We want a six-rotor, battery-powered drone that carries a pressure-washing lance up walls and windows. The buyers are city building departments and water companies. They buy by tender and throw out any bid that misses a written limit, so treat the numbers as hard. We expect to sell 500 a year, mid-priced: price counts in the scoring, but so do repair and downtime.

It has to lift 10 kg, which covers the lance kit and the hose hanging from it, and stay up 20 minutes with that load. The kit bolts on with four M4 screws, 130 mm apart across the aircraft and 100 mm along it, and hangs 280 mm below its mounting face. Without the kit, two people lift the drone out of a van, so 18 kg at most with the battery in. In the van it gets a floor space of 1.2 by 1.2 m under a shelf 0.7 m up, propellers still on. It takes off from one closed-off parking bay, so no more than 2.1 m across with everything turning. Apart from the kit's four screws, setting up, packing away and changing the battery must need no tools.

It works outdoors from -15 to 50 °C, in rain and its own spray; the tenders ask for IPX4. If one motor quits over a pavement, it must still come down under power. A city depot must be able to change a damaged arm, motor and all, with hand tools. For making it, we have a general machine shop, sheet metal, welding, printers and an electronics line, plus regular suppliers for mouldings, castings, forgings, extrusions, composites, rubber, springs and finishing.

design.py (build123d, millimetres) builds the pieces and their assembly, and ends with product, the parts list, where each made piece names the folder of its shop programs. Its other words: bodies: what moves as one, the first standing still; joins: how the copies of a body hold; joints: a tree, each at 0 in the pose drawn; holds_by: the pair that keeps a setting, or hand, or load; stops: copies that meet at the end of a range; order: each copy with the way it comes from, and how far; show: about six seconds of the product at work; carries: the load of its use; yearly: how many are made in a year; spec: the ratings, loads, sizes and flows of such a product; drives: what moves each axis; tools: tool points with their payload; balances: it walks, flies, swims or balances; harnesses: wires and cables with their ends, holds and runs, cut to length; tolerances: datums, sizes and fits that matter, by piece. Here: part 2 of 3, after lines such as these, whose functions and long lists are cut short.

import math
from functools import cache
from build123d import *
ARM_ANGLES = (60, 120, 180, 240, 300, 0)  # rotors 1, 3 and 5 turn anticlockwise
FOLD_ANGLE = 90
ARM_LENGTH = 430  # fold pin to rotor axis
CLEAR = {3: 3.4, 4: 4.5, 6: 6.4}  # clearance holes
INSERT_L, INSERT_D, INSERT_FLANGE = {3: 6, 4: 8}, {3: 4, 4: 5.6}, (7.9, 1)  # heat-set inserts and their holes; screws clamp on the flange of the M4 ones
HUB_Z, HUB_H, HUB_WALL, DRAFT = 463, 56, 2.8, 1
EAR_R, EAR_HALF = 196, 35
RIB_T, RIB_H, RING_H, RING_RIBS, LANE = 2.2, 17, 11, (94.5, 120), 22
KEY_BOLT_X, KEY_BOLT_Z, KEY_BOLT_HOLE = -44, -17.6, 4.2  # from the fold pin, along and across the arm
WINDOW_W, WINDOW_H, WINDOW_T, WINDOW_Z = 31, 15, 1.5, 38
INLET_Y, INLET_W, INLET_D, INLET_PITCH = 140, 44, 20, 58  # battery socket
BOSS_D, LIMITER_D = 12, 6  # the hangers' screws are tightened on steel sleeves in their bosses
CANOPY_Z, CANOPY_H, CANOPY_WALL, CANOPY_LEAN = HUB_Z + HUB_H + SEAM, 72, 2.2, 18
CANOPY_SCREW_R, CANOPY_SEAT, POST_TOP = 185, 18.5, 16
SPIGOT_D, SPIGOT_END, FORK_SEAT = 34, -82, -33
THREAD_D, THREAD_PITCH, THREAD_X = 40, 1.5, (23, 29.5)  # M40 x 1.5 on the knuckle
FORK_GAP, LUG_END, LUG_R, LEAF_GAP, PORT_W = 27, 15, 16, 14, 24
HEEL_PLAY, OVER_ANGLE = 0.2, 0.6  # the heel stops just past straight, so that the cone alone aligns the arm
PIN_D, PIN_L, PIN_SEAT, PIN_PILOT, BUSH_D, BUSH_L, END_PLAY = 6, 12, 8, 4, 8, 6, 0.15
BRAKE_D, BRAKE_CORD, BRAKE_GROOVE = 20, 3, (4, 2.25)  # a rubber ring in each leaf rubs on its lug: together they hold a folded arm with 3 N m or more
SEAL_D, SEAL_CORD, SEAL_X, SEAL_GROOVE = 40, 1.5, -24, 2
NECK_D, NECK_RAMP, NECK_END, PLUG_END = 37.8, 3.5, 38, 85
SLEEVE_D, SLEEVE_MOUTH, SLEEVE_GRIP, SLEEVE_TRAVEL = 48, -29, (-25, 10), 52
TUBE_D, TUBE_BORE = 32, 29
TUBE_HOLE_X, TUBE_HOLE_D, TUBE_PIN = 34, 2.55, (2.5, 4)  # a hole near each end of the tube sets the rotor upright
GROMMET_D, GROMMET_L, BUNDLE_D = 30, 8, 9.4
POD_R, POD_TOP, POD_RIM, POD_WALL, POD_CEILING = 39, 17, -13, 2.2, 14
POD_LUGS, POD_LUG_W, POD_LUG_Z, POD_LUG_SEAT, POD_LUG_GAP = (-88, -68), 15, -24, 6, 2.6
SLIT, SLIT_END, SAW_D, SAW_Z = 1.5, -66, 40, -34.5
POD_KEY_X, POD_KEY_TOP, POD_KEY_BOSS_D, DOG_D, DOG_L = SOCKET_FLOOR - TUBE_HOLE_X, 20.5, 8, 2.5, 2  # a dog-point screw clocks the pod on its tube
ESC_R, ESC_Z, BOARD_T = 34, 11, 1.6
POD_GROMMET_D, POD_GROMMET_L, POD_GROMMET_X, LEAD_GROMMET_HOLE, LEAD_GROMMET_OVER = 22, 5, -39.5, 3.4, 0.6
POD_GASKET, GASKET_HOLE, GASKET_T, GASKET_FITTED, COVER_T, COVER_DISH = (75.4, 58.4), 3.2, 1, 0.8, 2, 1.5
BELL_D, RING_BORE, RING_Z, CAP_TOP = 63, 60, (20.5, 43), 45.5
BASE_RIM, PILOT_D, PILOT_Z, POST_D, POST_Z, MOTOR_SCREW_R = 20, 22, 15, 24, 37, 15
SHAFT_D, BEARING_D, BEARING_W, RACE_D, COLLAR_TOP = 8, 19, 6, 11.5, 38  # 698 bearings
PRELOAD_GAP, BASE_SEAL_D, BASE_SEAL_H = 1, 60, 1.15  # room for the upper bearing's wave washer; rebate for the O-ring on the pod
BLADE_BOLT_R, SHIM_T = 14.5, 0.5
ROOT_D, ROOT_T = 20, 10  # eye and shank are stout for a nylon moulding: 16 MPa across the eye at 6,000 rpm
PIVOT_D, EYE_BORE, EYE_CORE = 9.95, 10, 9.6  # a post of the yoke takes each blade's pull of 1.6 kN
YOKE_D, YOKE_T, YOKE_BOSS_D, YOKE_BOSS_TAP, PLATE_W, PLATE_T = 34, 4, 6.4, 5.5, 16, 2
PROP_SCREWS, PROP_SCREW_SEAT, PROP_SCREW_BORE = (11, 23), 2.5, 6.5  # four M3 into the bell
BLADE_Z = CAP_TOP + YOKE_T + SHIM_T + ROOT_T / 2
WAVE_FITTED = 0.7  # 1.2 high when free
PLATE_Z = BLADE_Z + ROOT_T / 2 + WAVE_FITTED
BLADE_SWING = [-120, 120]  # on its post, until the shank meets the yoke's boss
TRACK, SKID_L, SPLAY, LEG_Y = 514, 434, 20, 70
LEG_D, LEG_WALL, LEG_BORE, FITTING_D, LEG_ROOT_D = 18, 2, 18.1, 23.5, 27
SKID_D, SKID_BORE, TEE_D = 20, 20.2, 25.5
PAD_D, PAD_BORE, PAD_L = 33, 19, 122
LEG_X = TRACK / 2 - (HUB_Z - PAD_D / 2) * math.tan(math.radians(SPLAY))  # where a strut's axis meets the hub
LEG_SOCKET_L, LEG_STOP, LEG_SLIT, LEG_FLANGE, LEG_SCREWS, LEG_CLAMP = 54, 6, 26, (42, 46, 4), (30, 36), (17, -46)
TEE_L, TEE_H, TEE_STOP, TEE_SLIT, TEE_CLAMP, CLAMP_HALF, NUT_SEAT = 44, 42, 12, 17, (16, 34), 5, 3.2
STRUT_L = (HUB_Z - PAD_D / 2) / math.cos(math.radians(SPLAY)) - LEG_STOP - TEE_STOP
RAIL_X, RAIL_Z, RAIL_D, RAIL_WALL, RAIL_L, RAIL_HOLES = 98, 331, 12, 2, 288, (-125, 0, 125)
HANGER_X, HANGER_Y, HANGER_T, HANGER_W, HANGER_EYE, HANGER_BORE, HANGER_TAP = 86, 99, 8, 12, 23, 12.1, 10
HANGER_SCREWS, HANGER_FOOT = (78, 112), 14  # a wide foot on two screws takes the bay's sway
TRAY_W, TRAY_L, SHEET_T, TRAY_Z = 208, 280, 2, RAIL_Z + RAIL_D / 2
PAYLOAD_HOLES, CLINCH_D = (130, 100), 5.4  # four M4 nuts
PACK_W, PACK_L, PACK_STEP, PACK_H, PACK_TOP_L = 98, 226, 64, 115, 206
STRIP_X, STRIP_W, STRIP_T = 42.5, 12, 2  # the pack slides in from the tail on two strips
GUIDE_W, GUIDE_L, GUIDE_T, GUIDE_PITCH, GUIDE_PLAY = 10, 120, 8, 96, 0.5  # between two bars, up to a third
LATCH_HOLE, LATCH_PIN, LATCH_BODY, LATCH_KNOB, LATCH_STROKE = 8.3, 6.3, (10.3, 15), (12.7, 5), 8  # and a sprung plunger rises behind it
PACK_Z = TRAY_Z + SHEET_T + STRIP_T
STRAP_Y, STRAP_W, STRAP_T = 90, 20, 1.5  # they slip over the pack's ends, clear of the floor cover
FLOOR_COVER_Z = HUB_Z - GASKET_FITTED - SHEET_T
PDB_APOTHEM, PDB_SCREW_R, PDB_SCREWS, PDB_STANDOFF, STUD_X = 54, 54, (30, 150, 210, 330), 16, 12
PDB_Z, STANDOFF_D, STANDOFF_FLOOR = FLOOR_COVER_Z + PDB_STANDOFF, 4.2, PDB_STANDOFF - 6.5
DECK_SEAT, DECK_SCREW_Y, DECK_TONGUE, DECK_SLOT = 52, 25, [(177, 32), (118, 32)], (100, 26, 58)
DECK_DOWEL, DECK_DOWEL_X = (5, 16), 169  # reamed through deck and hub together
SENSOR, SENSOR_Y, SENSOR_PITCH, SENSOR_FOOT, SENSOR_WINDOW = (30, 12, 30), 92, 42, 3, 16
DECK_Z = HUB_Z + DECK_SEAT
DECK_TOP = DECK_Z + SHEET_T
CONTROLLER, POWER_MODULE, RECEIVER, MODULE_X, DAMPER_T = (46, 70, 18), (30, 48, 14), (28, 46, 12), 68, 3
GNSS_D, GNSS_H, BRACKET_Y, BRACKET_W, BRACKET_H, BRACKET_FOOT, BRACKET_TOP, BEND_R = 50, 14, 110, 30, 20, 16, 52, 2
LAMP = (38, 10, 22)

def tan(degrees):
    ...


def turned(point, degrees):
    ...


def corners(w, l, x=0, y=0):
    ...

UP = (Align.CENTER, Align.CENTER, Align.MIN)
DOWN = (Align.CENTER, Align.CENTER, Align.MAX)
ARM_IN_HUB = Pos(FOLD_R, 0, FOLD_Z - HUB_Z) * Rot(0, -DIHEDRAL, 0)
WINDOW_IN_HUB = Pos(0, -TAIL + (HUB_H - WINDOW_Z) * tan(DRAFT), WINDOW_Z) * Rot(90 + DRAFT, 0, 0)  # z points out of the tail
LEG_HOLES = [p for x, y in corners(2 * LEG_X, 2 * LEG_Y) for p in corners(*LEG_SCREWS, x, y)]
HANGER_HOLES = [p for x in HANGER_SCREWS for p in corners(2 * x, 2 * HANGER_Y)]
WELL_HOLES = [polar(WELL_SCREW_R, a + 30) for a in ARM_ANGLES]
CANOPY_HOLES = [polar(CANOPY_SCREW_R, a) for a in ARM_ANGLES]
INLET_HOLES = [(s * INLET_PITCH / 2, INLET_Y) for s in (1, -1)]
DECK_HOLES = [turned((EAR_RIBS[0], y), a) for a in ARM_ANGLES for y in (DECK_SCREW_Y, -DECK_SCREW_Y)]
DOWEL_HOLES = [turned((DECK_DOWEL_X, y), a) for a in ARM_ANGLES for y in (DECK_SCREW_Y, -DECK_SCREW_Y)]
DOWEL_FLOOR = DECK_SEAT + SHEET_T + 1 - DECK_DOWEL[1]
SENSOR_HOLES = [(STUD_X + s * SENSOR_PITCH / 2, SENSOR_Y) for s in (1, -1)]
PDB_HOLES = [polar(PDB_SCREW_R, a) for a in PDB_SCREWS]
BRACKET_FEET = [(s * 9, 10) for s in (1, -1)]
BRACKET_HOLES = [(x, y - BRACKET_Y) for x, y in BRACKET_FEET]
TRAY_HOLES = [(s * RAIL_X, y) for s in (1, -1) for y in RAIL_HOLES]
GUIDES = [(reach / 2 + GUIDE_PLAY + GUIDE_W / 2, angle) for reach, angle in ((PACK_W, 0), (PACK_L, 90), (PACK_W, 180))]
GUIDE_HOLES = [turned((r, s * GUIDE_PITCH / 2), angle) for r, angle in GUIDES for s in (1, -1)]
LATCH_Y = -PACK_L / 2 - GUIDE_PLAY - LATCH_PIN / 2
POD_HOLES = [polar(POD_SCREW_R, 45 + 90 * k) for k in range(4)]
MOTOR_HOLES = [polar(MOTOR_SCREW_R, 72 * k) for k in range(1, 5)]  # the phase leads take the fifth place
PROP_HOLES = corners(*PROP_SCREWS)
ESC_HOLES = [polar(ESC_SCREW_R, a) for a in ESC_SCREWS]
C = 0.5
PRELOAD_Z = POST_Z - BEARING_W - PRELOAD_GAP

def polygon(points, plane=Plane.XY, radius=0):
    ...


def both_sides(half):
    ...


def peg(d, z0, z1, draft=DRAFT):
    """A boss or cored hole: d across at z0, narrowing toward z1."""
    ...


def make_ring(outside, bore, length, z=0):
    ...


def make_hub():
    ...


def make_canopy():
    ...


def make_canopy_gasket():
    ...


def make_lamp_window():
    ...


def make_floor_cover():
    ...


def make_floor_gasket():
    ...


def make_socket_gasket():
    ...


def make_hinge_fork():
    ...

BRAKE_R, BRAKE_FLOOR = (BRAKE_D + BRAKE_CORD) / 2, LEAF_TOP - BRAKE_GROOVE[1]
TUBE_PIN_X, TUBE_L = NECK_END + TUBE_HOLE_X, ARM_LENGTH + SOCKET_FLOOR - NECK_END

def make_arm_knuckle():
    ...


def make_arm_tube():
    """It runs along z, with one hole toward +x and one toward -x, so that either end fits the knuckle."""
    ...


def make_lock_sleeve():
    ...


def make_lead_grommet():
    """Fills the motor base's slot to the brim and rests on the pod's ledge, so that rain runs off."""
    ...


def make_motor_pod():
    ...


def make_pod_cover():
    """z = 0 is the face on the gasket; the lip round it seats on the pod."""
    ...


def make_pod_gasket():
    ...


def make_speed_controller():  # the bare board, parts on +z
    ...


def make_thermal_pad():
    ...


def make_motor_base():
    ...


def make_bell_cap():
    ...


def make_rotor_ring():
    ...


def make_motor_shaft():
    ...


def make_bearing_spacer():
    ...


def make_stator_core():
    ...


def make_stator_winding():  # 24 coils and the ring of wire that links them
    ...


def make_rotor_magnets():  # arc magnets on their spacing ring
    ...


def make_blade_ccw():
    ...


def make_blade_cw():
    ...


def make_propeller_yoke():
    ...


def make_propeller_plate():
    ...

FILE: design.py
# ---- Landing gear
def clamp_ear(reach, d):
    """A clamp's lug on z = 0: it reaches from the origin along x, drafted to both sides."""
    with BuildPart() as part:
        with BuildSketch():
            SlotCenterPoint((reach / 2, 0), (reach, 0), d)
        extrude(amount=CLAMP_HALF, taper=2)
        mirror(about=Plane.XY)
    return part.part


LEG_TILT = Rot(0, -SPLAY, 0)


def leg_socket_moulding():
    """The strut leaves along -z; the origin is where its axis meets the flange's face."""
    w, l, t = LEG_FLANGE
    flat, lean = LEG_TILT.inverse(), l / 2 * tan(0.7)
    with BuildPart() as flange:
        loft([polygon([(by - w / 2, 0), (by - w / 2, by - t - 0.22), (w / 2 - by, by - t - 0.22), (w / 2 - by, 0)], Plane.XZ.offset(y)) for y, by in ((-l / 2, lean), (0, 0), (l / 2, lean))], ruled=True)
        fillet([e for e in flange.edges() if abs(e.center().Y) > l / 2 - 1 and e.length < 2 * t], 5)
    with BuildPart() as part:
        add(make_turned((0, 8), (LEG_ROOT_D / 2, 8), (LEG_ROOT_D / 2, 6 - LEG_SLIT), (FITTING_D / 2, LEG_CLAMP[1] + 3), (FITTING_D / 2, -LEG_SOCKET_L), (0, -LEG_SOCKET_L)))
        split(bisect_by=Plane(flat).offset(-1), keep=Keep.BOTTOM)
        add(flat * flange.part)
        clamp = Pos(0, 0, LEG_CLAMP[1]) * Rot(90, 0, 0)
        add(clamp * clamp_ear(LEG_CLAMP[0], 14))
        add(clamp * Pos(LEG_CLAMP[0], 0, 0) * peg(CLEAR[4], -10, 10, 0), mode=Mode.SUBTRACT)
        with BuildSketch(*[Plane(clamp * Pos(LEG_CLAMP[0], 0, 0) * Rot(turn, 0, 0)).offset(NUT_SEAT) for turn in (0, 180)]):  # traps the nut on either side
            RegularPolygon(3.6, 6, major_radius=False)
        extrude(amount=CLAMP_HALF - NUT_SEAT, mode=Mode.SUBTRACT)
        revolve(polygon([(0, 8), (LEG_D / 2 - 1.3, 8), (LEG_D / 2 - 1, -LEG_STOP), (LEG_BORE / 2 - 0.6, -LEG_STOP), (LEG_BORE / 2 - 0.2, C + 0.2 - LEG_SOCKET_L), (LEG_BORE / 2 + C, -LEG_SOCKET_L), (0, -LEG_SOCKET_L)], Plane.XZ),
                Axis.Z, mode=Mode.SUBTRACT)
        with Locations((15, 0, -LEG_SLIT)):
            Box(30, SLIT, LEG_SOCKET_L, align=DOWN, mode=Mode.SUBTRACT)
    return part.part


def make_leg_socket():
    with BuildPart() as part:
        add(leg_socket_moulding())
        add(peg(LEG_BORE, -LEG_STOP, -LEG_SOCKET_L, 0), mode=Mode.SUBTRACT)
        with Locations(*[LEG_TILT.inverse() * Pos(x, y) for x, y in corners(*LEG_SCREWS)]):
            add(peg(CLEAR[4], 0, -LEG_FLANGE[2] - 1, 0), mode=Mode.SUBTRACT)
    return part.part


def make_skid_tee():
    """The skid runs along y and is bonded in a closed ring; two screws across the slit grip the strut, which runs along z."""
    with BuildPart() as part:
        Cylinder(TEE_D / 2, TEE_L, rotation=(90, 0, 0))
        Cylinder(FITTING_D / 2, TEE_H, align=UP)
        for turn in (90, -90):
            clamp = Pos(0, 0, TEE_CLAMP[1]) * Rot(0, 0, turn) * Rot(90, 0, 0)
            add(clamp * clamp_ear(TEE_CLAMP[0], 10))
            add(clamp * Pos(TEE_CLAMP[0], 0, 0) * peg(CLEAR[3], -10, 10, 0), mode=Mode.SUBTRACT)
        Cylinder(SKID_BORE / 2, TEE_L, rotation=(90, 0, 0), mode=Mode.SUBTRACT)
        revolve(polygon([(0, 0), (LEG_D / 2 - 1, 0), (LEG_D / 2 - 1, TEE_STOP), (LEG_BORE / 2, TEE_STOP), (LEG_BORE / 2, TEE_H - C), (LEG_BORE / 2 + C, TEE_H), (0, TEE_H)], Plane.XZ), Axis.Z, mode=Mode.SUBTRACT)
        with Locations((0, 0, TEE_SLIT)):
            Box(SLIT, 2 * TEE_L, TEE_H, align=UP, mode=Mode.SUBTRACT)
    return part.part


def make_strut():
    return make_ring(LEG_D, LEG_D - 2 * LEG_WALL, STRUT_L)


def make_skid_pad():
    return make_ring(PAD_D, PAD_BORE, PAD_L)  # stretched onto the skid


# ---- Battery bay
def hanger_outline():
    """The origin is on the rail's axis; y is up."""
    x, h, half = HANGER_X - RAIL_X, HUB_Z - RAIL_Z, HANGER_W / 2
    inner, outer = (screw - RAIL_X + s * half for screw, s in zip(HANGER_SCREWS, (-1, 1)))
    with BuildSketch() as sketch:
        Polygon((-8, 0), (8, 0), (x + half, h - HANGER_FOOT - 10), (x + half + 10, h - HANGER_FOOT), (outer, h - HANGER_FOOT), (outer, h),
                (inner, h), (inner, h - HANGER_FOOT), (x - half, h - HANGER_FOOT - 10), align=None)
        Circle(HANGER_EYE / 2)
    return sketch.sketch


def make_hanger():
    with BuildPart() as part:
        extrude(hanger_outline(), HANGER_T / 2, both=True)
        Hole(HANGER_BORE / 2)
        with Locations(*[Pos(x - RAIL_X, HUB_Z - RAIL_Z, 0) * Rot(90, 0, 0) for x in HANGER_SCREWS]):
            add(peg(4, 0, HANGER_TAP, 0), mode=Mode.SUBTRACT)
            add(peg(3.3, 0, HANGER_TAP + 2.5, 0), mode=Mode.SUBTRACT)
        add(Rot(90, 0, 0) * peg(4, 0, HANGER_EYE, 0), mode=Mode.SUBTRACT)  # set screw
    return part.part


def make_rail():
    with BuildPart() as part:
        with BuildSketch(Plane.XZ):
            Circle(RAIL_D / 2)
            Circle(RAIL_D / 2 - RAIL_WALL, mode=Mode.SUBTRACT)
        extrude(amount=RAIL_L / 2, both=True)
        with Locations(*[(0, y) for y in RAIL_HOLES]):
            Hole(CLEAR[3] / 2)
    return part.part


def make_battery_tray():
    with BuildPart() as part:
        with BuildSketch():
            RectangleRounded(TRAY_W, TRAY_L, 8)
            with Locations(*corners(TRAY_W, 2 * HANGER_Y)):
                RectangleRounded(36, HANGER_T + 3, 2, mode=Mode.SUBTRACT)
            with GridLocations(48, TRAY_L - 28, 4, 2):
                SlotOverall(36, 10, mode=Mode.SUBTRACT)
            with GridLocations(142, 0, 2, 1):
                RectangleRounded(28, 70, 8, mode=Mode.SUBTRACT)
            with GridLocations(42, 136, 2, 2):
                RectangleRounded(30, 54, 8, mode=Mode.SUBTRACT)
            with Locations(*corners(PACK_W + 4, 2 * STRAP_Y)):
                RectangleRounded(4, STRAP_W + 3, 1, mode=Mode.SUBTRACT)
            with Locations(*TRAY_HOLES):
                Circle(CLEAR[3] / 2, mode=Mode.SUBTRACT)
            with Locations(*corners(*PAYLOAD_HOLES)):
                Circle(CLINCH_D / 2, mode=Mode.SUBTRACT)  # for self-clinching M4 nuts
            with Locations(*GUIDE_HOLES):
                Circle(1.5, mode=Mode.SUBTRACT)  # for self-clinching M3 studs
            with Locations((0, LATCH_Y)):
                Circle(LATCH_HOLE / 2, mode=Mode.SUBTRACT)
        extrude(amount=SHEET_T)
    return part.part


def make_mat(w, l, t):
    with BuildPart() as part:
        with BuildSketch():
            RectangleRounded(w, l, 4)
        extrude(amount=t)
    return part.part


def make_slide_strip():
    return make_mat(STRIP_W, PACK_L, STRIP_T)


def make_battery_guide():  # its ends taper to lead the pack in
    with BuildPart() as part:
        with BuildSketch():
            add(polygon(both_sides([(GUIDE_W / 2, GUIDE_L / 2 - 8), (2, GUIDE_L / 2), (-2, GUIDE_L / 2), (-GUIDE_W / 2, GUIDE_L / 2 - 8)])))
            with GridLocations(0, GUIDE_PITCH, 1, 2):
                Circle(CLEAR[3] / 2 + 0.2, mode=Mode.SUBTRACT)
        extrude(amount=GUIDE_T)
    return part.part


def make_latch_body():
    """z = 0 is the tray's underside."""
    with BuildPart() as part:
        Cylinder(LATCH_HOLE / 2, SHEET_T - C, align=UP)
        Cylinder(LATCH_BODY[0] / 2, LATCH_BODY[1], align=DOWN)
        Hole(LATCH_PIN / 2 + 0.05)
    return part.part


def make_latch_plunger():
    """Its spring, its stops and the rest that a quarter turn puts it on are inside the body."""
    with BuildPart() as part:
        with Locations((0, 0, -LATCH_BODY[1])):
            Cylinder(LATCH_PIN / 2, LATCH_BODY[1] + SHEET_T + LATCH_STROKE, align=UP)
            Cylinder(LATCH_KNOB[0] / 2, LATCH_KNOB[1], align=DOWN)
        chamfer(part.edges().sort_by(Axis.Z)[-1], C)
    return part.part


def make_controller_damper():
    return make_mat(CONTROLLER[0] - 2, CONTROLLER[1] - 2, DAMPER_T)


def make_battery():
    with BuildPart() as part:
        Box(PACK_W, PACK_L, PACK_STEP, align=UP)
        Box(PACK_W, PACK_TOP_L, PACK_H, align=UP)
        fillet(part.edges().filter_by(Axis.Z), 5)
        fillet(part.edges().group_by(Axis.Z)[-1], 3)
    return part.part


def make_battery_strap():
    """z = 0 is the tray's underside."""
    h = PACK_Z + PACK_H - TRAY_Z
    with BuildPart() as part:
        with BuildSketch(Plane.XZ):
            with Locations((0, h / 2)):
                RectangleRounded(PACK_W + 2 * STRAP_T, h + 2 * STRAP_T, STRAP_T)
                Rectangle(PACK_W, h, mode=Mode.SUBTRACT)
        extrude(amount=STRAP_W / 2, both=True)
        with Locations((PACK_W / 2 + STRAP_T + 1, 0, h / 2)):
            Box(4, STRAP_W + 6, 14)  # buckle
    return part.part


# ---- Electronics
def make_distribution_board():
    with BuildPart() as part:
        with BuildSketch():
            RegularPolygon(PDB_APOTHEM, 6, major_radius=False, rotation=30)
            with Locations(*PDB_HOLES):
                Circle(1.6, mode=Mode.SUBTRACT)
            with GridLocations(2 * STUD_X, 0, 2, 1):
                Circle(CLEAR[6] / 2, mode=Mode.SUBTRACT)
        extrude(amount=BOARD_T)
    return part.part


def make_deck():
    """Closes the hub into a box: each ear presses on its tongue through two dowels, with 1 kN at full thrust."""
    w, l, y = DECK_SLOT
    with BuildPart() as part:
        with BuildSketch():
            add(polygon([turned(p, a) for a in ARM_ANGLES for p in both_sides(DECK_TONGUE)], radius=6))
            with GridLocations(0, 2 * y, 1, 2):
                SlotOverall(w, l, mode=Mode.SUBTRACT)  # for wires and fingers
            with Locations(*HANGER_HOLES[:4]):
                Circle(3, mode=Mode.SUBTRACT)  # for the key
            with Locations(*DECK_HOLES):
                Circle(2.6, mode=Mode.SUBTRACT)
            with Locations(*DOWEL_HOLES):
                Circle(DECK_DOWEL[0] / 2 + 0.015, mode=Mode.SUBTRACT)
            with Locations(*BRACKET_HOLES):
                Circle(CLEAR[3] / 2 + 0.1, mode=Mode.SUBTRACT)
        extrude(amount=SHEET_T)
    return part.part


def make_edge_trim():
    """Lines the deck's slot where the wires pass."""
    w, l, _ = DECK_SLOT
    with BuildPart() as part:
        for z, high, more in ((-1, 1, 1.6), (0, SHEET_T, 0), (SHEET_T, 1, 1.6)):
            with BuildSketch(Plane.XY.offset(z)):
                SlotOverall(w + more, l + more)
                SlotOverall(w - 2.4, l - 2.4, mode=Mode.SUBTRACT)
            extrude(amount=high)
    return part.part


def make_antenna_bracket():
    """A Z of sheet: the origin is under the middle of its web."""
    t = SHEET_T
    with BuildPart() as part:
        with BuildSketch(Plane.YZ) as side:
            Polygon((-t / 2, 0), (BRACKET_FOOT, 0), (BRACKET_FOOT, t), (t / 2, t), (t / 2, BRACKET_H), (-BRACKET_TOP, BRACKET_H), (-BRACKET_TOP, BRACKET_H - t), (-t / 2, BRACKET_H - t), align=None)
            for heights, r in (((t, BRACKET_H - t), BEND_R), ((0, BRACKET_H), BEND_R + t)):
                fillet([v for v in side.vertices() if abs(v.X) < t and round(v.Y) in heights], r)
        extrude(amount=BRACKET_W / 2, both=True)
        with Locations(*BRACKET_FEET):
            Hole(CLEAR[3] / 2)
    return part.part


def make_module(size, sockets):
    """A bought module's case; sockets are (x, y, z, way out in degrees, pins) of JST GH headers."""
    with BuildPart() as part:
        Box(*size, align=UP)
        fillet(part.edges().filter_by(Axis.Z), 3)
        chamfer(part.edges().group_by(Axis.Z)[-1], 1)
        for x, y, z, way, pins in sockets:
            with Locations(Pos(x, y, z) * Rot(0, 0, way)):
                Box(7, 1.25 * pins + 1.8, 4.6, mode=Mode.SUBTRACT)
    return part.part


def make_gnss_module():
    with BuildPart() as part:
        Cylinder(GNSS_D / 2, GNSS_H, align=UP)
        fillet(part.edges().sort_by(Axis.Z)[-1], 5)
    return part.part


def make_current_sensor():
    """The red main lead runs through its window, along y."""
    with BuildPart() as part:
        with BuildSketch():
            RectangleRounded(SENSOR_PITCH + 8, SENSOR[1], 3)
            with GridLocations(SENSOR_PITCH, 0, 2, 1):
                Circle(CLEAR[3] / 2, mode=Mode.SUBTRACT)
        extrude(amount=SENSOR_FOOT)
        Box(*SENSOR, align=UP)
        fillet(part.edges().filter_by(Axis.Y).group_by(Axis.Z)[-1], 8)
        with Locations((0, 0, SENSOR[2] / 2)):
            Cylinder(SENSOR_WINDOW / 2, SENSOR[1], rotation=(90, 0, 0), mode=Mode.SUBTRACT)
    return part.part


INLET_FLANGE, INLET_H, PLUG_H, POLE_PITCH, PLUG_GRIP = 3, 12, 26, 22, 0.06


def make_battery_socket():
    """z = 0 is the face on the gasket."""
    with BuildPart() as part:
        with BuildSketch():
            RectangleRounded(INLET_PITCH + 10, INLET_D + 6, 4)
            with GridLocations(INLET_PITCH, 0, 2, 1):
                Circle(CLEAR[3] / 2, mode=Mode.SUBTRACT)
        extrude(amount=-INLET_FLANGE)
        Box(INLET_W, INLET_D, INLET_H, align=UP)
        with BuildSketch(Plane.XY.offset(-INLET_FLANGE)):
            RectangleRounded(INLET_W - 3, INLET_D - 3, 3)
        extrude(amount=12, mode=Mode.SUBTRACT)
    return part.part


def make_battery_plug():
    with BuildPart() as part:
        with BuildSketch():
            RectangleRounded(INLET_W, INLET_D, 4)
        extrude(amount=-PLUG_H)
        with BuildSketch():
            RectangleRounded(INLET_W - 3 + PLUG_GRIP, INLET_D - 3 + PLUG_GRIP, 3)
        extrude(amount=11.5)
    return part.part


# ---- Standard parts
def make_screw(d, length, head):
    """head: "cap" (ISO 4762), "button" (ISO 7380) or "thumb" (knurled, with a hexagon socket)."""
    across, high, key = {"cap": {3: (5.5, 3, 2.5), 4: (7, 4, 3), 6: (10, 6, 5)}, "button": {3: (5.7, 1.65, 2), 4: (7.6, 2.2, 2.5)}, "thumb": {4: (12, 4, 3)}}[head][d]
    with BuildPart() as part:
        Cylinder(across / 2, high, align=UP)
        fillet(part.edges().sort_by(Axis.Z)[-1], high * (0.82 if head == "button" else 0.1))
        Cylinder(d / 2, length, align=DOWN)
        with BuildSketch(Plane.XY.offset(high)):
            RegularPolygon(key / 2, 6, major_radius=False)
        extrude(amount=-0.6 * high, mode=Mode.SUBTRACT)
    return part.part


def make_set_screw(d, length, dog=0):
    """ISO 4026, or ISO 4028 with a dog point of that length."""
    with BuildPart() as part:
        Cylinder(d / 2, length - dog, align=DOWN)
        Cylinder(DOG_D / 2, length, align=DOWN)
        with BuildSketch():
            RegularPolygon(d / 4, 6, major_radius=False)
        extrude(amount=-2.5, mode=Mode.SUBTRACT)
    return part.part


def make_dowel(d, length, tap=0):
    """ISO 2338, or with a pulling thread in its upper end."""
    with BuildPart() as part:
        Cylinder(d / 2, length, align=UP)
        chamfer(part.edges().filter_by(GeomType.CIRCLE), d / 10)
        if tap:
            add(peg(tap, length, length / 2, 0), mode=Mode.SUBTRACT)
    return part.part


def make_nut(d, locking=True):
    """ISO 10511, or ISO 4032 without the nylon collar."""
    flats, high, whole = {3: (5.5, 2.4, 4), 4: (7, 3.2, 5), 6: (10, 5.2, 7)}[d]
    with BuildPart() as part:
        with BuildSketch():
            RegularPolygon(flats / 2, 6, major_radius=False)
        extrude(amount=high)
        if locking:
            Cylinder(0.47 * flats, whole, align=UP)
        Hole(d / 2)
    return part.part


def make_turned(*outline):
    with BuildPart() as part:
        revolve(polygon(list(outline), Plane.XZ), Axis.Z)
    return part.part


# ---- Places
HUB = Pos(0, 0, HUB_Z)
INLET = HUB * Pos(0, INLET_Y, -GASKET_FITTED)
FLIP, ALONG_X, ALONG_Y = Rot(180, 0, 0), Rot(0, 90, 0), Rot(-90, 0, 0)
ARMS = [HUB * Rot(0, 0, a) * ARM_IN_HUB for a in ARM_ANGLES]
PODS = [arm * Pos(ARM_LENGTH, 0, 0) for arm in ARMS]
ROTORS = [pod * Rot(0, 0, 90) for pod in PODS]
BLADE_BOLTS = [rotor * Rot(0, 0, turn) * Pos(BLADE_BOLT_R, 0, 0) for rotor in ROTORS for turn in (0, 180)]
KEY_BOLTS = [arm * Pos(KEY_BOLT_X, 0, KEY_BOLT_Z) * Rot(90 * side, 0, 0) for arm, side in zip(ARMS, (1, -1, -1, 1, -1, 1))]  # heads away from nose and tail, but toward the tail on the two side arms
KEY_GRIP = EAR_HALF - (HUB_H - (ARM_IN_HUB * Pos(KEY_BOLT_X, 0, KEY_BOLT_Z + 2)).position.Z) * tan(DRAFT)
SIDES = [Rot(0, 0, 0), Rot(0, 0, 180)]
LEG_SOCKETS = [side * Pos(LEG_X, y, HUB_Z) for side in SIDES for y in (LEG_Y, -LEG_Y)]
LEG_CLAMPS = [place * LEG_TILT * Pos(LEG_CLAMP[0], 0, LEG_CLAMP[1]) * Rot(-90 if k % 2 == 0 else 90, 0, 0) for k, place in enumerate(LEG_SOCKETS)]
TEES = [side * Pos(TRACK / 2, y, PAD_D / 2) * LEG_TILT for side in SIDES for y in (LEG_Y, -LEG_Y)]
TEE_CLAMPS = [tee * Pos(0, s * TEE_CLAMP[0], TEE_CLAMP[1]) * ALONG_X for tee in TEES for s in (1, -1)]
SKIDS = [side * Pos(TRACK / 2, 0, PAD_D / 2) * ALONG_Y for side in SIDES]
HANGERS = [side * Pos(RAIL_X, y, RAIL_Z) * Rot(90, 0, 0) for side in SIDES for y in (HANGER_Y, -HANGER_Y)]
STUDS = [Pos(s * STUD_X, 0, PDB_Z) for s in (1, -1)]
SKID_TUBE_L = SKID_L - 8
LAMP_PLACE = HUB * WINDOW_IN_HUB * Rot(-90, 0, 0) * Pos(0, HUB_WALL + LAMP[1] / 2, -LAMP[2] / 2)
GNSS_PLACE = Pos(0, -BRACKET_Y - BRACKET_TOP / 2 - 4, DECK_TOP + BRACKET_H)  # in the tail, so that the compass is far from the main leads
SENSOR_PLACE, LATCH = HUB * Pos(STUD_X, SENSOR_Y, RIB_H), Pos(0, LATCH_Y, TRAY_Z)
CONTROLLER_PLACE, POWER_PLACE, RECEIVER_PLACE = Pos(0, 0, DECK_TOP + DAMPER_T), Pos(MODULE_X, 0, DECK_TOP), Pos(-MODULE_X, 0, DECK_TOP)
# JST GH sockets of the bought modules: x, y, z, way out, pins
CONTROLLER_SOCKETS = {"power": (23, 14, 8, 0, 6), "radio": (-23, 14, 8, 180, 5), "gnss": (23, -14, 8, 0, 6), "motors": (-10, -35, 8, 270, 8), "lamp": (10, -35, 8, 270, 4)}
POWER_SOCKET, SENSOR_SOCKET, RECEIVER_SOCKET, LAMP_SOCKET = (-15, 6, 7, 180, 6), (-6, 24, 7, 90, 3), (14, 6, 6, 0, 5), (0, 5, 14, 90, 4)
LUG_Z, LUG_T, WASHER_T, BONDED_SEAL_T = BOARD_T + 5.2, 1, 1.6, 1

if __name__ == "__main__":
    fork, knuckle, sleeve, pod_body = make_hinge_fork(), make_arm_knuckle(), make_lock_sleeve(), make_motor_pod()
    pod_cover, pod_gasket, esc, thermal_pad = make_pod_cover(), make_pod_gasket(), make_speed_controller(), make_thermal_pad()
    base, cap, ring, shaft, spacer = make_motor_base(), make_bell_cap(), make_rotor_ring(), make_motor_shaft(), make_bearing_spacer()
    core, winding, magnets = make_stator_core(), make_stator_winding(), make_rotor_magnets()
    blade_ccw, blade_cw, yoke, plate = make_blade_ccw(), make_blade_cw(), make_propeller_yoke(), make_propeller_plate()
    leg_socket, tee_body, strut, pad = make_leg_socket(), make_skid_tee(), make_strut(), make_skid_pad()
    hanger, rail, strap = make_hanger(), make_rail(), make_battery_strap()
    arm_tube, skid = make_arm_tube(), make_ring(SKID_D, SKID_D - 3, SKID_TUBE_L, -SKID_TUBE_L / 2)
    inner_ring, outer_ring = make_ring(RACE_D, SHAFT_D, BEARING_W), make_turned((RACE_D / 2 + 0.05, 0.3), (8.2, 0.3), (8.2, 0), (BEARING_D / 2, 0), (BEARING_D / 2, BEARING_W), (8.2, BEARING_W), (8.2, BEARING_W - 0.3), (RACE_D / 2 + 0.05, BEARING_W - 0.3))
    pin, tube_pin, deck_dowel = make_dowel(PIN_D, PIN_L, 4), make_dowel(*TUBE_PIN), make_dowel(*DECK_DOWEL)
    bush, grommet = make_ring(BUSH_D + 0.04, PIN_D + 0.04, BUSH_L), make_ring(GROMMET_D, BUNDLE_D, GROMMET_L)
    seal, base_seal, brake_ring = (Torus((d + cord) / 2, cord / 2) for d, cord in ((SEAL_D, SEAL_CORD), (BASE_SEAL_D, SEAL_CORD), (BRAKE_D, BRAKE_CORD)))
    pod_grommet, lead_grommet = make_ring(POD_GROMMET_D, BUNDLE_D, POD_GROMMET_L, -POD_GROMMET_L / 2), make_lead_grommet()
    breather = peg(12.7, 0, 0.4, 0)
    m3x6, m3x8, m3x10, m3x20, m4x8, m4x10, m4x12 = (make_screw(d, length, "button") for d, length in ((3, 6), (3, 8), (3, 10), (3, 20), (4, 8), (4, 10), (4, 12)))
    m3x12, m3x16, m4x25, m4x75, m6x20 = (make_screw(d, length, "cap") for d, length in ((3, 12), (3, 16), (4, 25), (4, 75), (6, 20)))
    thumb_screw, set_screw, key_screw = make_screw(4, 16, "thumb"), make_set_screw(4, 5), make_set_screw(4, 6, DOG_L)
    nut3, nut4, nut6, lock_nut6 = make_nut(3), make_nut(4), make_nut(6, False), make_nut(6)
    insert3, insert4 = (make_ring(INSERT_D[d], d, INSERT_L[d], -INSERT_L[d]) for d in (3, 4))
    insert4 += make_ring(INSERT_FLANGE[0], 4, INSERT_FLANGE[1], -INSERT_FLANGE[1])
    limiter, guide_stud, guide, slide_strip, edge_trim = make_ring(LIMITER_D, CLEAR[4], RIB_H), peg(3, 0, 15, 0), make_battery_guide(), make_slide_strip(), make_edge_trim()
    shim, retainer = make_ring(ROOT_D, EYE_BORE + 0.1, SHIM_T), make_ring(12, 4.3, 1)
    standoff = make_turned((0, 0), (STANDOFF_D / 2, 0), (STANDOFF_D / 2, PDB_STANDOFF), (1.5, PDB_STANDOFF), (1.5, STANDOFF_FLOOR), (0, STANDOFF_FLOOR))
    washer6 = make_ring(12, CLEAR[6], WASHER_T)
    sealing_washer, canopy_seal = make_ring(9, 4.1, BONDED_SEAL_T), make_ring(6.4, 3.1, BONDED_SEAL_T)
    wave_washer, preload_washer = make_ring(PLATE_W, EYE_BORE + 0.4, WAVE_FITTED), make_ring(18.6, 15, PRELOAD_GAP)  # the room that their waves take up
    clinch_nut = make_turned((2, -0.9), (CLINCH_D / 2, -0.9), (CLINCH_D / 2, 0), (3.95, 0), (3.95, 2), (2, 2))
    assembly = Compound(children=[
        HUB * make_hub(),  # Hub-1
        Pos(0, 0, CANOPY_Z) * make_canopy(),  # Canopy-1
        HUB * Pos(0, 0, HUB_H) * make_canopy_gasket(),  # Canopy gasket-1
        *[Pos(x, y, CANOPY_Z + CANOPY_SEAT) * canopy_seal for x, y in CANOPY_HOLES],  # Canopy sealing washer
        *[Pos(x, y, CANOPY_Z + CANOPY_SEAT + BONDED_SEAL_T) * m3x8 for x, y in CANOPY_HOLES],  # Canopy screw
        *[Pos(x, y, CANOPY_Z + POST_TOP) * insert3 for x, y in CANOPY_HOLES],  # Insert M3
        *[HUB * Pos(x, y, RIB_H) * insert3 for x, y in SENSOR_HOLES],  # Insert M3
        *[HUB * Pos(x, y, -GASKET_FITTED) * FLIP * insert3 for x, y in WELL_HOLES + INLET_HOLES],  # Insert M3
        *[HUB * Pos(x, y) * FLIP * insert4 for x, y in LEG_HOLES],  # Insert M4
        *[Pos(x, y, DECK_Z) * insert4 for x, y in DECK_HOLES],  # Insert M4
        HUB * WINDOW_IN_HUB * Pos(0, 0, -WINDOW_T) * make_lamp_window(),  # Lamp window-1
        LAMP_PLACE * make_module(LAMP, [LAMP_SOCKET]),  # Tail lamp-1
        Pos(0, 0, FLOOR_COVER_Z) * make_floor_cover(),  # Floor cover-1
        Pos(0, 0, FLOOR_COVER_Z + SHEET_T) * make_floor_gasket(),  # Floor gasket-1
        Pos(0, 0, FLOOR_COVER_Z + SHEET_T) * breather,  # Breather vent-1
        *[Pos(x, y, FLOOR_COVER_Z) * FLIP * m3x8 for x, y in WELL_HOLES],  # Floor screw
        *[Pos(x, y, FLOOR_COVER_Z) * standoff for x, y in PDB_HOLES],  # Standoff
        Pos(0, 0, PDB_Z) * make_distribution_board(),  # Distribution board-1
        *[Pos(x, y, PDB_Z + BOARD_T) * m3x6 for x, y in PDB_HOLES],  # Board screw
        *[stud * FLIP * washer6 for stud in STUDS],  # Terminal washer
        *[stud * FLIP * Pos(0, 0, WASHER_T) * m6x20 for stud in STUDS],  # Terminal screw
        *[stud * Pos(0, 0, BOARD_T) * nut6 for stud in STUDS],  # Terminal nut
        *[stud * Pos(0, 0, LUG_Z + LUG_T) * lock_nut6 for stud in STUDS],  # Terminal lock nut
        SENSOR_PLACE * make_current_sensor(),  # Current sensor-1
        *[HUB * Pos(x, y, RIB_H + SENSOR_FOOT) * m3x8 for x, y in SENSOR_HOLES],  # Sensor screw
        INLET * make_socket_gasket(),  # Socket gasket-1
        INLET * make_battery_socket(),  # Battery socket-1
        *[HUB * Pos(x, y, -GASKET_FITTED - INLET_FLANGE) * FLIP * m3x8 for x, y in INLET_HOLES],  # Socket screw
        INLET * Pos(0, 0, -INLET_FLANGE) * make_battery_plug(),  # Battery plug-1
        Pos(0, 0, DECK_Z) * make_deck(),  # Deck-1
        *[HUB * Pos(x, y, DOWEL_FLOOR) * deck_dowel for x, y in DOWEL_HOLES],  # Deck dowel
        *[Pos(0, s * DECK_SLOT[2], DECK_Z) * edge_trim for s in (-1, 1)],  # Edge trim
        *[Pos(x, y, DECK_TOP) * m4x10 for x, y in DECK_HOLES],  # Deck screw
        Pos(0, 0, DECK_TOP) * make_controller_damper(),  # Controller damper-1

        CONTROLLER_PLACE * make_module(CONTROLLER, CONTROLLER_SOCKETS.values()),  # Flight controller-1
        POWER_PLACE * make_module(POWER_MODULE, [POWER_SOCKET, SENSOR_SOCKET]),  # Power module-1
        RECEIVER_PLACE * make_module(RECEIVER, [RECEIVER_SOCKET]),  # Receiver-1
        Pos(0, -BRACKET_Y, DECK_TOP) * make_antenna_bracket(),  # Antenna bracket-1
        *[Pos(x, y, DECK_TOP + SHEET_T) * m3x10 for x, y in BRACKET_HOLES],  # Bracket screw
        *[Pos(x, y, DECK_Z) * FLIP * nut3 for x, y in BRACKET_HOLES],  # Bracket nut
        GNSS_PLACE * make_gnss_module(),  # GNSS module-1
        *[arm * fork for arm in ARMS],  # Hinge fork
        *[bolt * Pos(0, 0, KEY_GRIP) * m4x75 for bolt in KEY_BOLTS],  # Key bolt
        *[bolt * FLIP * Pos(0, 0, KEY_GRIP) * nut4 for bolt in KEY_BOLTS],  # Key nut
        *[arm * Pos(SPIGOT_END + 1, 0, 0) * ALONG_X * grommet for arm in ARMS],  # Root grommet
        *[arm * Rot(turn, 0, 0) * Pos(0, 0, FORK_GAP / 2 + 0.2) * bush for arm in ARMS for turn in (0, 180)],  # Fold bush
        *[arm * knuckle for arm in ARMS],  # Arm knuckle
        *[arm * Rot(turn, 0, 0) * Pos(0, 0, (BRAKE_FLOOR + FORK_GAP / 2) / 2) * brake_ring for arm in ARMS for turn in (0, 180)],  # Fold friction ring
        *[arm * Rot(turn, 0, 0) * Pos(0, 0, PIN_SEAT) * pin for arm in ARMS for turn in (0, 180)],  # Fold pin
        *[arm * Pos(SEAL_X, 0, 0) * ALONG_X * seal for arm in ARMS],  # Sleeve O-ring
        *[arm * sleeve for arm in ARMS],  # Lock sleeve
        *[arm * Pos(NECK_END, 0, 0) * ALONG_X * arm_tube for arm in ARMS],  # Arm tube
        *[arm * Pos(TUBE_PIN_X, 0, -TUBE_D / 2) * tube_pin for arm in ARMS],  # Tube pin
        *[pod * Pos(POD_GROMMET_X, 0, 0) * ALONG_X * pod_grommet for pod in PODS],  # Pod grommet
        *[pod * Pos(0, 0, POD_TOP) * lead_grommet for pod in PODS],  # Lead grommet
        *[pod * pod_body for pod in PODS],  # Motor pod
        *[pod * Pos(POD_KEY_X, 0, TUBE_D / 2 + 6 - DOG_L) * key_screw for pod in PODS],  # Pod key screw, thread lock
        *[pod * Pos(x, POD_LUG_SEAT, POD_LUG_Z) * ALONG_Y * m3x12 for pod in PODS for x in POD_LUGS],  # Pod clamp screw
        *[pod * Pos(0, 0, ESC_Z) * thermal_pad for pod in PODS],  # Thermal pad
        *[pod * Pos(0, 0, ESC_Z) * FLIP * esc for pod in PODS],  # Speed controller
        *[pod * Pos(x, y, ESC_Z - BOARD_T) * FLIP * m3x6 for pod in PODS for x, y in ESC_HOLES],  # Controller screw
        *[pod * Pos(0, 0, POD_RIM - GASKET_FITTED) * pod_gasket for pod in PODS],  # Pod gasket
        *[pod * Pos(0, 0, POD_RIM - GASKET_FITTED) * pod_cover for pod in PODS],  # Pod cover
        *[pod * Pos(0, 0, POD_RIM - GASKET_FITTED - COVER_DISH) * breather for pod in PODS],  # Pod breather vent
        *[pod * Pos(x, y, POD_RIM - GASKET_FITTED - COVER_T) * FLIP * m3x8 for pod in PODS for x, y in POD_HOLES],  # Pod cover screw
        *[pod * base for pod in PODS],  # Motor base
        *[pod * Pos(0, 0, POD_TOP + BASE_SEAL_H / 2) * base_seal for pod in PODS],  # Motor O-ring
        *[pod * Pos(x, y, POD_CEILING) * FLIP * m4x8 for pod in PODS for x, y in MOTOR_HOLES],  # Motor screw, thread lock
        *[pod * core for pod in PODS],  # Stator
        *[pod * winding for pod in PODS],  # Stator winding
        *[pod * Pos(0, 0, z) * outer_ring for pod in PODS for z in (PILOT_Z, POST_Z - BEARING_W)],  # Bearing outer ring
        *[pod * Pos(0, 0, z) * inner_ring for pod in PODS for z in (PILOT_Z, POST_Z - BEARING_W)],  # Bearing inner ring
        *[pod * Pos(0, 0, PRELOAD_Z) * preload_washer for pod in PODS],  # Bearing wave washer
        *[rotor * Pos(0, 0, PILOT_Z + BEARING_W) * spacer for rotor in ROTORS],  # Bearing spacer
        *[rotor * shaft for rotor in ROTORS],  # Motor shaft
        *[rotor * Pos(0, 0, PILOT_Z - 1) * retainer for rotor in ROTORS],  # Shaft washer
        *[rotor * Pos(0, 0, PILOT_Z - 1) * FLIP * m4x10 for rotor in ROTORS],  # Shaft screw, thread lock
        *[rotor * cap for rotor in ROTORS],  # Bell cap
        *[rotor * ring for rotor in ROTORS],  # Rotor ring
        *[rotor * magnets for rotor in ROTORS],  # Rotor magnets
        *[rotor * Pos(0, 0, CAP_TOP) * yoke for rotor in ROTORS],  # Blade yoke
        *[bolt * Pos(0, 0, BLADE_Z) * blade_ccw for k, bolt in enumerate(BLADE_BOLTS) if k // 2 % 2 == 0],  # Propeller blade CCW
        *[bolt * Pos(0, 0, BLADE_Z) * blade_cw for k, bolt in enumerate(BLADE_BOLTS) if k // 2 % 2 == 1],  # Propeller blade CW
        *[bolt * Pos(0, 0, CAP_TOP + YOKE_T) * shim for bolt in BLADE_BOLTS],  # Friction washer
        *[bolt * Pos(0, 0, PLATE_Z - WAVE_FITTED) * wave_washer for bolt in BLADE_BOLTS],  # Wave washer
        *[rotor * Pos(0, 0, PLATE_Z) * plate for rotor in ROTORS],  # Yoke plate
        *[bolt * Pos(0, 0, PLATE_Z + PLATE_T) * m4x10 for bolt in BLADE_BOLTS],  # Yoke bolt, thread lock
        *[rotor * Pos(0, 0, PLATE_Z + PLATE_T) * m3x6 for rotor in ROTORS],  # Plate screw, thread lock
        *[rotor * Pos(x, y, CAP_TOP + PROP_SCREW_SEAT) * m3x8 for rotor in ROTORS for x, y in PROP_HOLES],  # Propeller screw, thread lock
        *[place * LEG_TILT * leg_socket for place in LEG_SOCKETS],  # Leg socket
        *[place * Pos(x, y, -LEG_FLANGE[2]) * FLIP * m4x12 for place in LEG_SOCKETS for x, y in corners(*LEG_SCREWS)],  # Leg socket screw
        *[clamp * Pos(0, 0, CLAMP_HALF) * thumb_screw for clamp in LEG_CLAMPS],  # Thumb screw
        *[clamp * FLIP * Pos(0, 0, NUT_SEAT) * nut4 for clamp in LEG_CLAMPS],  # Leg clamp nut
        *[tee * Pos(0, 0, TEE_STOP) * strut for tee in TEES],  # Strut
        *[tee * tee_body for tee in TEES],  # Skid tee
        *[clamp * Pos(0, 0, CLAMP_HALF) * m3x16 for clamp in TEE_CLAMPS],  # Tee screw
        *[clamp * FLIP * Pos(0, 0, CLAMP_HALF) * nut3 for clamp in TEE_CLAMPS],  # Tee nut
        *[place * skid for place in SKIDS],  # Skid
        *[place * Pos(0, 0, z) * pad for place in SKIDS for z in (SKID_L / 2 - PAD_L, -SKID_L / 2)],  # Skid pad
        *[place * hanger for place in HANGERS],  # Hanger
        *[HUB * Pos(x, y) * limiter for x, y in HANGER_HOLES],  # Compression limiter
        *[HUB * Pos(x, y, RIB_H) * sealing_washer for x, y in HANGER_HOLES],  # Sealing washer
        *[HUB * Pos(x, y, RIB_H + BONDED_SEAL_T) * m4x25 for x, y in HANGER_HOLES],  # Hanger screw
        *[place * Rot(90, 0, 0) * Pos(0, 0, RAIL_D / 2 + 5) * set_screw for place in HANGERS],  # Rail set screw
        *[side * Pos(RAIL_X, 0, RAIL_Z) * rail for side in SIDES],  # Rail
        Pos(0, 0, TRAY_Z) * make_battery_tray(),  # Battery tray-1
        *[Pos(x, y, TRAY_Z + SHEET_T) * m3x20 for x, y in TRAY_HOLES],  # Tray screw
        *[Pos(x, y, TRAY_Z - RAIL_D) * FLIP * nut3 for x, y in TRAY_HOLES],  # Tray nut
        *[Pos(x, y, TRAY_Z + SHEET_T) * clinch_nut for x, y in corners(*PAYLOAD_HOLES)],  # Payload nut
        *[Pos(x, 0, TRAY_Z + SHEET_T) * slide_strip for x in (STRIP_X, -STRIP_X)],  # Slide strip
        *[Pos(x, y, TRAY_Z) * guide_stud for x, y in GUIDE_HOLES],  # Guide stud
        *[Rot(0, 0, angle) * Pos(r, 0, TRAY_Z + SHEET_T) * guide for r, angle in GUIDES],  # Battery guide
        *[Pos(x, y, TRAY_Z + SHEET_T + GUIDE_T) * nut3 for x, y in GUIDE_HOLES],  # Guide nut
        LATCH * make_latch_body(),  # Latch body-1
        LATCH * make_latch_plunger(),  # Latch plunger-1
        Pos(0, 0, PACK_Z) * make_battery(),  # Battery-1
        *[Pos(0, y, TRAY_Z) * strap for y in (STRAP_Y, -STRAP_Y)],  # Battery strap
    ])


# ---- The product's lists
def at(place, x=0, y=0, z=0):
    return [round(v, 4) for v in (place * Pos(x, y, z)).position]


def way(place, x=0, y=0, z=0):
    return [round(v, 6) for v in (place * Pos(x, y, z)).position - place.position]


def copies(name, count, group=1):
    """The names of the group-th set of count copies."""
    return [f"{name}-{count * (group - 1) + k + 1}" for k in range(count)]


def made(folder, material, finish, **more):
    return {"folder": folder, "material": material, "finish": finish, **more}


def bought(name, material, finish, grams, **more):
    return {"bought": name, "material": material, "finish": finish, "grams": grams, **more}


def stainless(name):
    """Screws that have neither thread lock nor a lock nut are ordered with a nylon locking patch."""
    return {"bought": name, "material": "stainless steel 304", "finish": "stainless steel"}


def thread(male, d, pitch, start, end):
    return {"male": male, "d": d, "pitch": pitch, "from": start, "to": end}


def put(names, direction=None, travel=40):
    return {"put": [names] if isinstance(names, str) else names, **({"from": direction, "travel": travel} if direction else {})}


SIX = range(1, 7)
THRUST = 100  # N from one rotor at 6,000 rpm and 2.8 N m; it gives 42 N at 3,850 rpm in a loaded hover
ABOVE, BELOW = [0, 0, 1], [0, 0, -1]
ALU, STRONG_ALU, SHEET_ALU, NYLON = "aluminium 6061-T6", "aluminium 7075-T6", "aluminium 5052-H32", "PA6-GF30"
ANODISED, BLACK, RUBBER = "#2a2a2c anodised", "#242426 plastic", "black rubber"
MOTOR = "frameless brushless outrunner motor 5516, 24N28P, 150 rpm/V, 44.4 V, 1.5 N m, 3 N m peak"

PIECES = {
    "Hub": made("hub", NYLON, BLACK),
    "Canopy": made("canopy", "ASA", "white plastic"),
    "Canopy gasket": made("canopy_gasket", "foam", "black foam"),
    "Lamp window": made("lamp_window", "acrylic", "#77777a plastic"),  # smoked, and the lamp shines through it
    "Floor cover": made("floor_cover", SHEET_ALU, ANODISED),
    "Floor gasket": made("floor_gasket", "rubber EPDM", RUBBER),
    "Socket gasket": made("socket_gasket", "rubber EPDM", RUBBER),
    "Distribution board": made("distribution_board", "FR4", "green plastic"),
    "Deck": made("deck", ALU, ANODISED),
    "Controller damper": made("controller_damper", "foam", "grey foam"),
    "Antenna bracket": made("antenna_bracket", SHEET_ALU, "aluminium"),
    "Hinge fork": made("hinge_fork", ALU, ANODISED),
    "Arm knuckle": made("arm_knuckle", STRONG_ALU, ANODISED, threads=[thread(True, THREAD_D, THREAD_PITCH, [THREAD_X[1], 0, 0], [THREAD_X[0], 0, 0])]),
    "Lock sleeve": made("lock_sleeve", ALU, ANODISED, threads=[thread(False, THREAD_D, THREAD_PITCH, [THREAD_X[0], 0, 0], [THREAD_X[1], 0, 0])]),
    "Motor pod": made("motor_pod", "aluminium A380", "#2c2c2e paint"),
    "Pod cover": made("pod_cover", "PC", BLACK),
    "Pod gasket": made("pod_gasket", "rubber EPDM", RUBBER),
    "Lead grommet": made("lead_grommet", "rubber EPDM", RUBBER),
    "Speed controller": made("speed_controller", "FR4", "green plastic"),
    "Motor base": made("motor_base", ALU, ANODISED),
    "Bell cap": made("bell_cap", ALU, ANODISED),  # the finished bell is balanced, and blades are paired to 0.05 g
    "Rotor ring": made("rotor_ring", "mild steel S235", "#303032 paint"),
    "Motor shaft": made("motor_shaft", "stainless steel 303", "stainless steel"),
    "Bearing spacer": made("bearing_spacer", "stainless steel 303", "stainless steel"),
    "Propeller blade CCW": made("blade_ccw", NYLON, "#505052 plastic"),
    "Propeller blade CW": made("blade_cw", NYLON, "#505052 plastic"),
    "Blade yoke": made("propeller_yoke", STRONG_ALU, ANODISED),
    "Yoke plate": made("propeller_plate", ALU, ANODISED),
    "Leg socket": made("leg_socket", NYLON, BLACK),
    "Skid tee": made("skid_tee", NYLON, BLACK),
    "Strut": made("strut", ALU, ANODISED),
    "Skid pad": made("skid_pad", "foam", "black foam"),
    "Hanger": made("hanger", ALU, ANODISED),
    "Rail": made("rail", ALU, ANODISED),
    "Battery tray": made("battery_tray", SHEET_ALU, ANODISED),
    "Slide strip": made("slide_strip", "PET", BLACK),
    "Battery guide": made("battery_guide", "acetal (POM)", BLACK),
    "Arm tube": bought(f"roll-wrapped carbon tube {TUBE_D} x {TUBE_BORE} x {TUBE_L}, drilled, with an insulating glass ply inside and out", "carbon fibre", BLACK, 81),
    "Skid": bought(f"roll-wrapped carbon tube {SKID_D} x {SKID_D - 3} x {SKID_TUBE_L}", "carbon fibre", BLACK, 58),
    "Stator": bought(MOTOR, "electrical steel M270-35A", "steel", 135),
    "Stator winding": bought(MOTOR, "copper", "copper", 55),
    "Rotor magnets": bought(MOTOR, "NdFeB", "nickel", 38),
    "Bearing outer ring": {"bought": "BEARING 698"},  # the 2RS kind, with contact seals
    "Bearing inner ring": {"bought": "BEARING 698"},
    "Thermal pad": bought("die-cut thermal pad, 3.5 mm, 6 W/m K", "silicone", "#8fb4d8 plastic", 3),
    "Battery": bought("lithium battery pack 12S 44.4 V 33 Ah, with BMS protection, 250 A slow fuse and thermistor", "lithium pouch cells", "#2e2e30 plastic", 5700),
    "Battery strap": bought("hook-and-loop strap 20 mm with buckle", "fabric", "black fabric", 14),
    "Battery socket": bought("QS12 anti-spark panel socket, 2 poles, 250 A", "PA6", BLACK, 55),
    "Battery plug": bought("QS12 anti-spark plug, 2 poles, 250 A", "PA6", BLACK, 60),
    "Flight controller": bought("flight controller with IMU and barometer, 5 V 3 W", "ABS", "#b02a22 plastic", 70),
    "Power module": bought("power module with battery monitor, 18 to 60 V in, 5.3 V 3 A out", "aluminium", "aluminium", 38),
    "Current sensor": bought("through-hole Hall current sensor, 300 A, 5 V 0.1 W", "PC", BLACK, 25),
    "Receiver": bought("2.4 GHz control and telemetry receiver, 5 V 1 W", "ABS", "dark grey plastic", 18),
    "GNSS module": bought("GNSS receiver with compass, 5 V 0.5 W", "ABS", "white plastic", 34),
    "Tail lamp": bought("RGB LED status module, 5 V 0.5 W", "PC", "grey plastic", 9),
    **{name: bought("self-adhesive membrane vent on a polyester backing, 12.7 mm, IP67", "polyester", BLACK, 0.1) for name in ("Breather vent", "Pod breather vent")},
    **{name: bought("self-clinching spring-loaded index plunger with a rest position, pin 6.3, stroke 8", "stainless steel 303", "blackened steel", 8) for name in ("Latch body", "Latch plunger")},
    "Root grommet": bought("split cable grommet 30 x 8", "rubber EPDM", RUBBER, 5),
    "Pod grommet": bought("split cable grommet 22 x 5", "rubber EPDM", RUBBER, 2),
    "Edge trim": bought("U-section edge trim for 2 mm sheet, 230 long", "rubber EPDM", RUBBER, 2),
    "Fold bush": bought("polymer plain bearing 6 x 8 x 6", "acetal (POM)", "grey plastic", 0.2),
    "Fold pin": bought("pull dowel pin 6 x 12, tapped M4 for the puller", "stainless steel 304", "stainless steel", 2),
    "Tube pin": stainless("ISO2338 2.5x4"),
    "Deck dowel": stainless("ISO2338 5x16"),
    "Sleeve O-ring": {"bought": "ORING 40x1.5"},
    "Motor O-ring": {"bought": "ORING 60x1.5", "material": "rubber EPDM"},
    "Fold friction ring": {"bought": "ORING 20x3", "material": "rubber EPDM"},  # 80 Shore A
    "Friction washer": bought("nylon shim washer 10.1 x 20 x 0.5", "PA6", BLACK, 0.14),
    "Wave washer": bought("wave spring washer 10.4 x 16 x 0.3, 1.2 high when free", "stainless spring steel", "stainless steel", 0.3),
    "Bearing wave washer": bought("bearing preload wave washer 15 x 18.6 x 0.2, 1.8 high when free", "stainless spring steel", "stainless steel", 0.15),
    "Shaft washer": bought("large washer 4.3 x 12 x 1, ISO 7093", "stainless steel 304", "stainless steel", 0.8),
    "Compression limiter": bought("knurled compression limiter 4.5 x 6 x 17", "stainless steel 303", "stainless steel", 1.7),
    "Sealing washer": bought("bonded seal M4, stainless with an NBR lip", "stainless steel 304", "stainless steel", 0.3),  # the lips of the bonded seals are not drawn
    "Canopy sealing washer": bought("bonded seal M3, stainless with an NBR lip", "stainless steel 304", "stainless steel", 0.2),
    "Insert M3": {"bought": "INSERT M3x6"},
    "Insert M4": bought("flanged knurled heat-set insert M4 x 8, for a 5.6 hole", "brass", "brass", 1.1, threads=[thread(False, 4, 0.7, [0, 0, 0], [0, 0, -INSERT_L[4]])]),
    "Standoff": bought("blind self-clinching standoff M3 x 16", "stainless steel 303", "stainless steel", 1.4, threads=[thread(False, 3, 0.5, [0, 0, PDB_STANDOFF], [0, 0, STANDOFF_FLOOR])]),
    "Payload nut": stainless("CLINCH M4"),
    "Guide stud": stainless("STUD M3x15"),
    "Pod key screw, thread lock": bought("dog-point set screw M4 x 6, ISO 4028", "stainless steel 304", "blackened steel", 0.4, threads=[thread(True, 4, 0.7, [0, 0, 0], [0, 0, DOG_L - 6])]),
    "Thumb screw": bought("knurled thumb screw M4 x 16, head 12", "stainless steel 303", "stainless steel", 4, threads=[thread(True, 4, 0.7, [0, 0, 0], [0, 0, -16])]),
    **{name: stainless("ISO7380 M3x8") for name in ("Canopy screw", "Floor screw", "Socket screw", "Sensor screw", "Pod cover screw", "Propeller screw, thread lock")},
    **{name: stainless("ISO7380 M3x6") for name in ("Board screw", "Controller screw", "Plate screw, thread lock")},
    **{name: stainless("ISO7380 M4x10") for name in ("Shaft screw, thread lock", "Yoke bolt, thread lock", "Deck screw")},
    "Motor screw, thread lock": stainless("ISO7380 M4x8"),
    "Leg socket screw": stainless("ISO7380 M4x12"),
    **{name: stainless("ISO10511 M3") for name in ("Tee nut", "Tray nut", "Guide nut", "Bracket nut")},
    **{name: stainless("ISO10511 M4") for name in ("Key nut", "Leg clamp nut")},
    "Bracket screw": stainless("ISO7380 M3x10"),
    "Tray screw": stainless("ISO7380 M3x20"),
    "Pod clamp screw": stainless("ISO4762 M3x12"),
    "Tee screw": stainless("ISO4762 M3x16"),
    "Hanger screw": stainless("ISO4762 M4x25"),
    "Key bolt": stainless("ISO4762 M4x75"),
    "Rail set screw": stainless("ISO4026 M4x5"),
    "Terminal washer": {"bought": "ISO7089 M6", "material": "brass", "finish": "brass"},
    "Terminal screw": {"bought": "ISO4762 M6x20", "material": "brass", "finish": "brass"},
    "Terminal nut": {"bought": "ISO4032 M6", "material": "brass", "finish": "brass"},
    "Terminal lock nut": stainless("ISO7040 M6"),
}

ARM_COPIES = {"Arm knuckle": 1, "Fold pin": 2, "Fold friction ring": 2, "Arm tube": 1, "Tube pin": 1, "Pod grommet": 1, "Lead grommet": 1, "Motor pod": 1, "Pod clamp screw": 2, "Pod key screw, thread lock": 1,
              "Thermal pad": 1, "Speed controller": 1, "Controller screw": 3, "Pod gasket": 1, "Pod cover": 1, "Pod breather vent": 1, "Pod cover screw": 4,
              "Motor base": 1, "Motor O-ring": 1, "Motor screw, thread lock": 4, "Stator": 1, "Stator winding": 1, "Bearing outer ring": 2, "Bearing wave washer": 1}
ROTOR_COPIES = {"Bell cap": 1, "Rotor ring": 1, "Rotor magnets": 1, "Motor shaft": 1, "Bearing inner ring": 2, "Bearing spacer": 1, "Shaft washer": 1, "Shaft screw, thread lock": 1,
                "Blade yoke": 1, "Friction washer": 2, "Wave washer": 2, "Yoke plate": 1, "Yoke bolt, thread lock": 2, "Plate screw, thread lock": 1, "Propeller screw, thread lock": 4}
FOLD_RANGE = [-OVER_ANGLE, FOLD_ANGLE]
UNLOCKED = 360 * SLEEVE_TRAVEL / THREAD_PITCH  # the sleeve leaves its thread after four turns and slides the rest without turning


def blades(n):
    return copies("Propeller blade CCW" if n % 2 else "Propeller blade CW", 2, (n + 1) // 2)


def arm_bodies(n):
    return {f"arm {n}": [c for name, count in ARM_COPIES.items() for c in copies(name, count, n)],
            f"sleeve {n}": [f"Lock sleeve-{n}"],
            f"rotor {n}": [c for name, count in ROTOR_COPIES.items() for c in copies(name, count, n)],
            **{f"blade {n}{side}": [blade] for side, blade in zip("ab", blades(n))}}


def stowed(*arms):
    """Both blades lie back along their arm."""
    return {f"blade {n}{side}": angle for n in arms for side, angle in (("a", 90), ("b", -90))}


def arm_joints(n):
    """The arms fold round the hub one behind the other, so the next one gives way first.
    The sleeve locks an arm open; the friction rings hold it folded."""
    arm, pod, ahead = ARMS[n - 1], PODS[n - 1], n % 6 + 1
    return [{"name": f"fold {n}", "type": "hinge", "on": "frame", "moves": f"arm {n}", "at": at(arm), "axis": way(arm, z=1), "range": FOLD_RANGE, "holds_by": [f"Fold friction ring-{2 * n}", f"Hinge fork-{n}"],
             "after": {f"lock {n}": UNLOCKED, f"lock {ahead}": UNLOCKED, **stowed(n, ahead, ahead % 6 + 1), f"fold {ahead}": FOLD_ANGLE / 2}},
            {"name": f"lock {n}", "type": "screw", "on": f"arm {n}", "moves": f"sleeve {n}", "at": at(arm), "axis": way(arm, x=1), "pitch": THREAD_PITCH, "range": [0, UNLOCKED], "comes_out": True},
            {"name": f"rotor {n}", "type": "hinge", "on": f"arm {n}", "moves": f"rotor {n}", "at": at(pod, z=POST_Z), "axis": way(pod, z=1)},
            *[{"name": f"blade {n}{side}", "type": "hinge", "on": f"rotor {n}", "moves": f"blade {n}{side}", "at": at(bolt, z=BLADE_Z), "axis": way(pod, z=1), "range": BLADE_SWING, "holds_by": [washer, blade]}
              for side, blade, bolt, washer in zip("ab", blades(n), BLADE_BOLTS[2 * n - 2:], copies("Wave washer", 2, n))]]


def arm_joins(n):
    """Grommets grip by their squeeze and the thermal pad by its own tack; the rotor ring is pressed on with retaining compound."""
    pairs = [("Arm tube", "Arm knuckle", "glue"), ("Tube pin", "Arm knuckle", "press"), ("Lead grommet", "Motor base", "press"), ("Motor pod", "Arm tube", "clamp"), ("Root grommet", "Hinge fork", "press"),
             ("Pod grommet", "Motor pod", "press"), ("Thermal pad", "Motor pod", "glue"), ("Pod breather vent", "Pod cover", "glue"), ("Stator", "Motor base", "glue"),
             ("Rotor ring", "Bell cap", "press"), ("Rotor magnets", "Rotor ring", "glue"), ("Motor shaft", "Bell cap", "press")]
    twins = [("Fold bush", "Hinge fork", "press"), ("Fold pin", "Arm knuckle", "press")]
    return [*[[f"{a}-{n}", f"{b}-{n}", how] for a, b, how in pairs], *[[c, f"{b}-{n}", how] for a, b, how in twins for c in copies(a, 2, n)],
            [f"Bearing outer ring-{2 * n - 1}", f"Motor base-{n}", "glue"]]
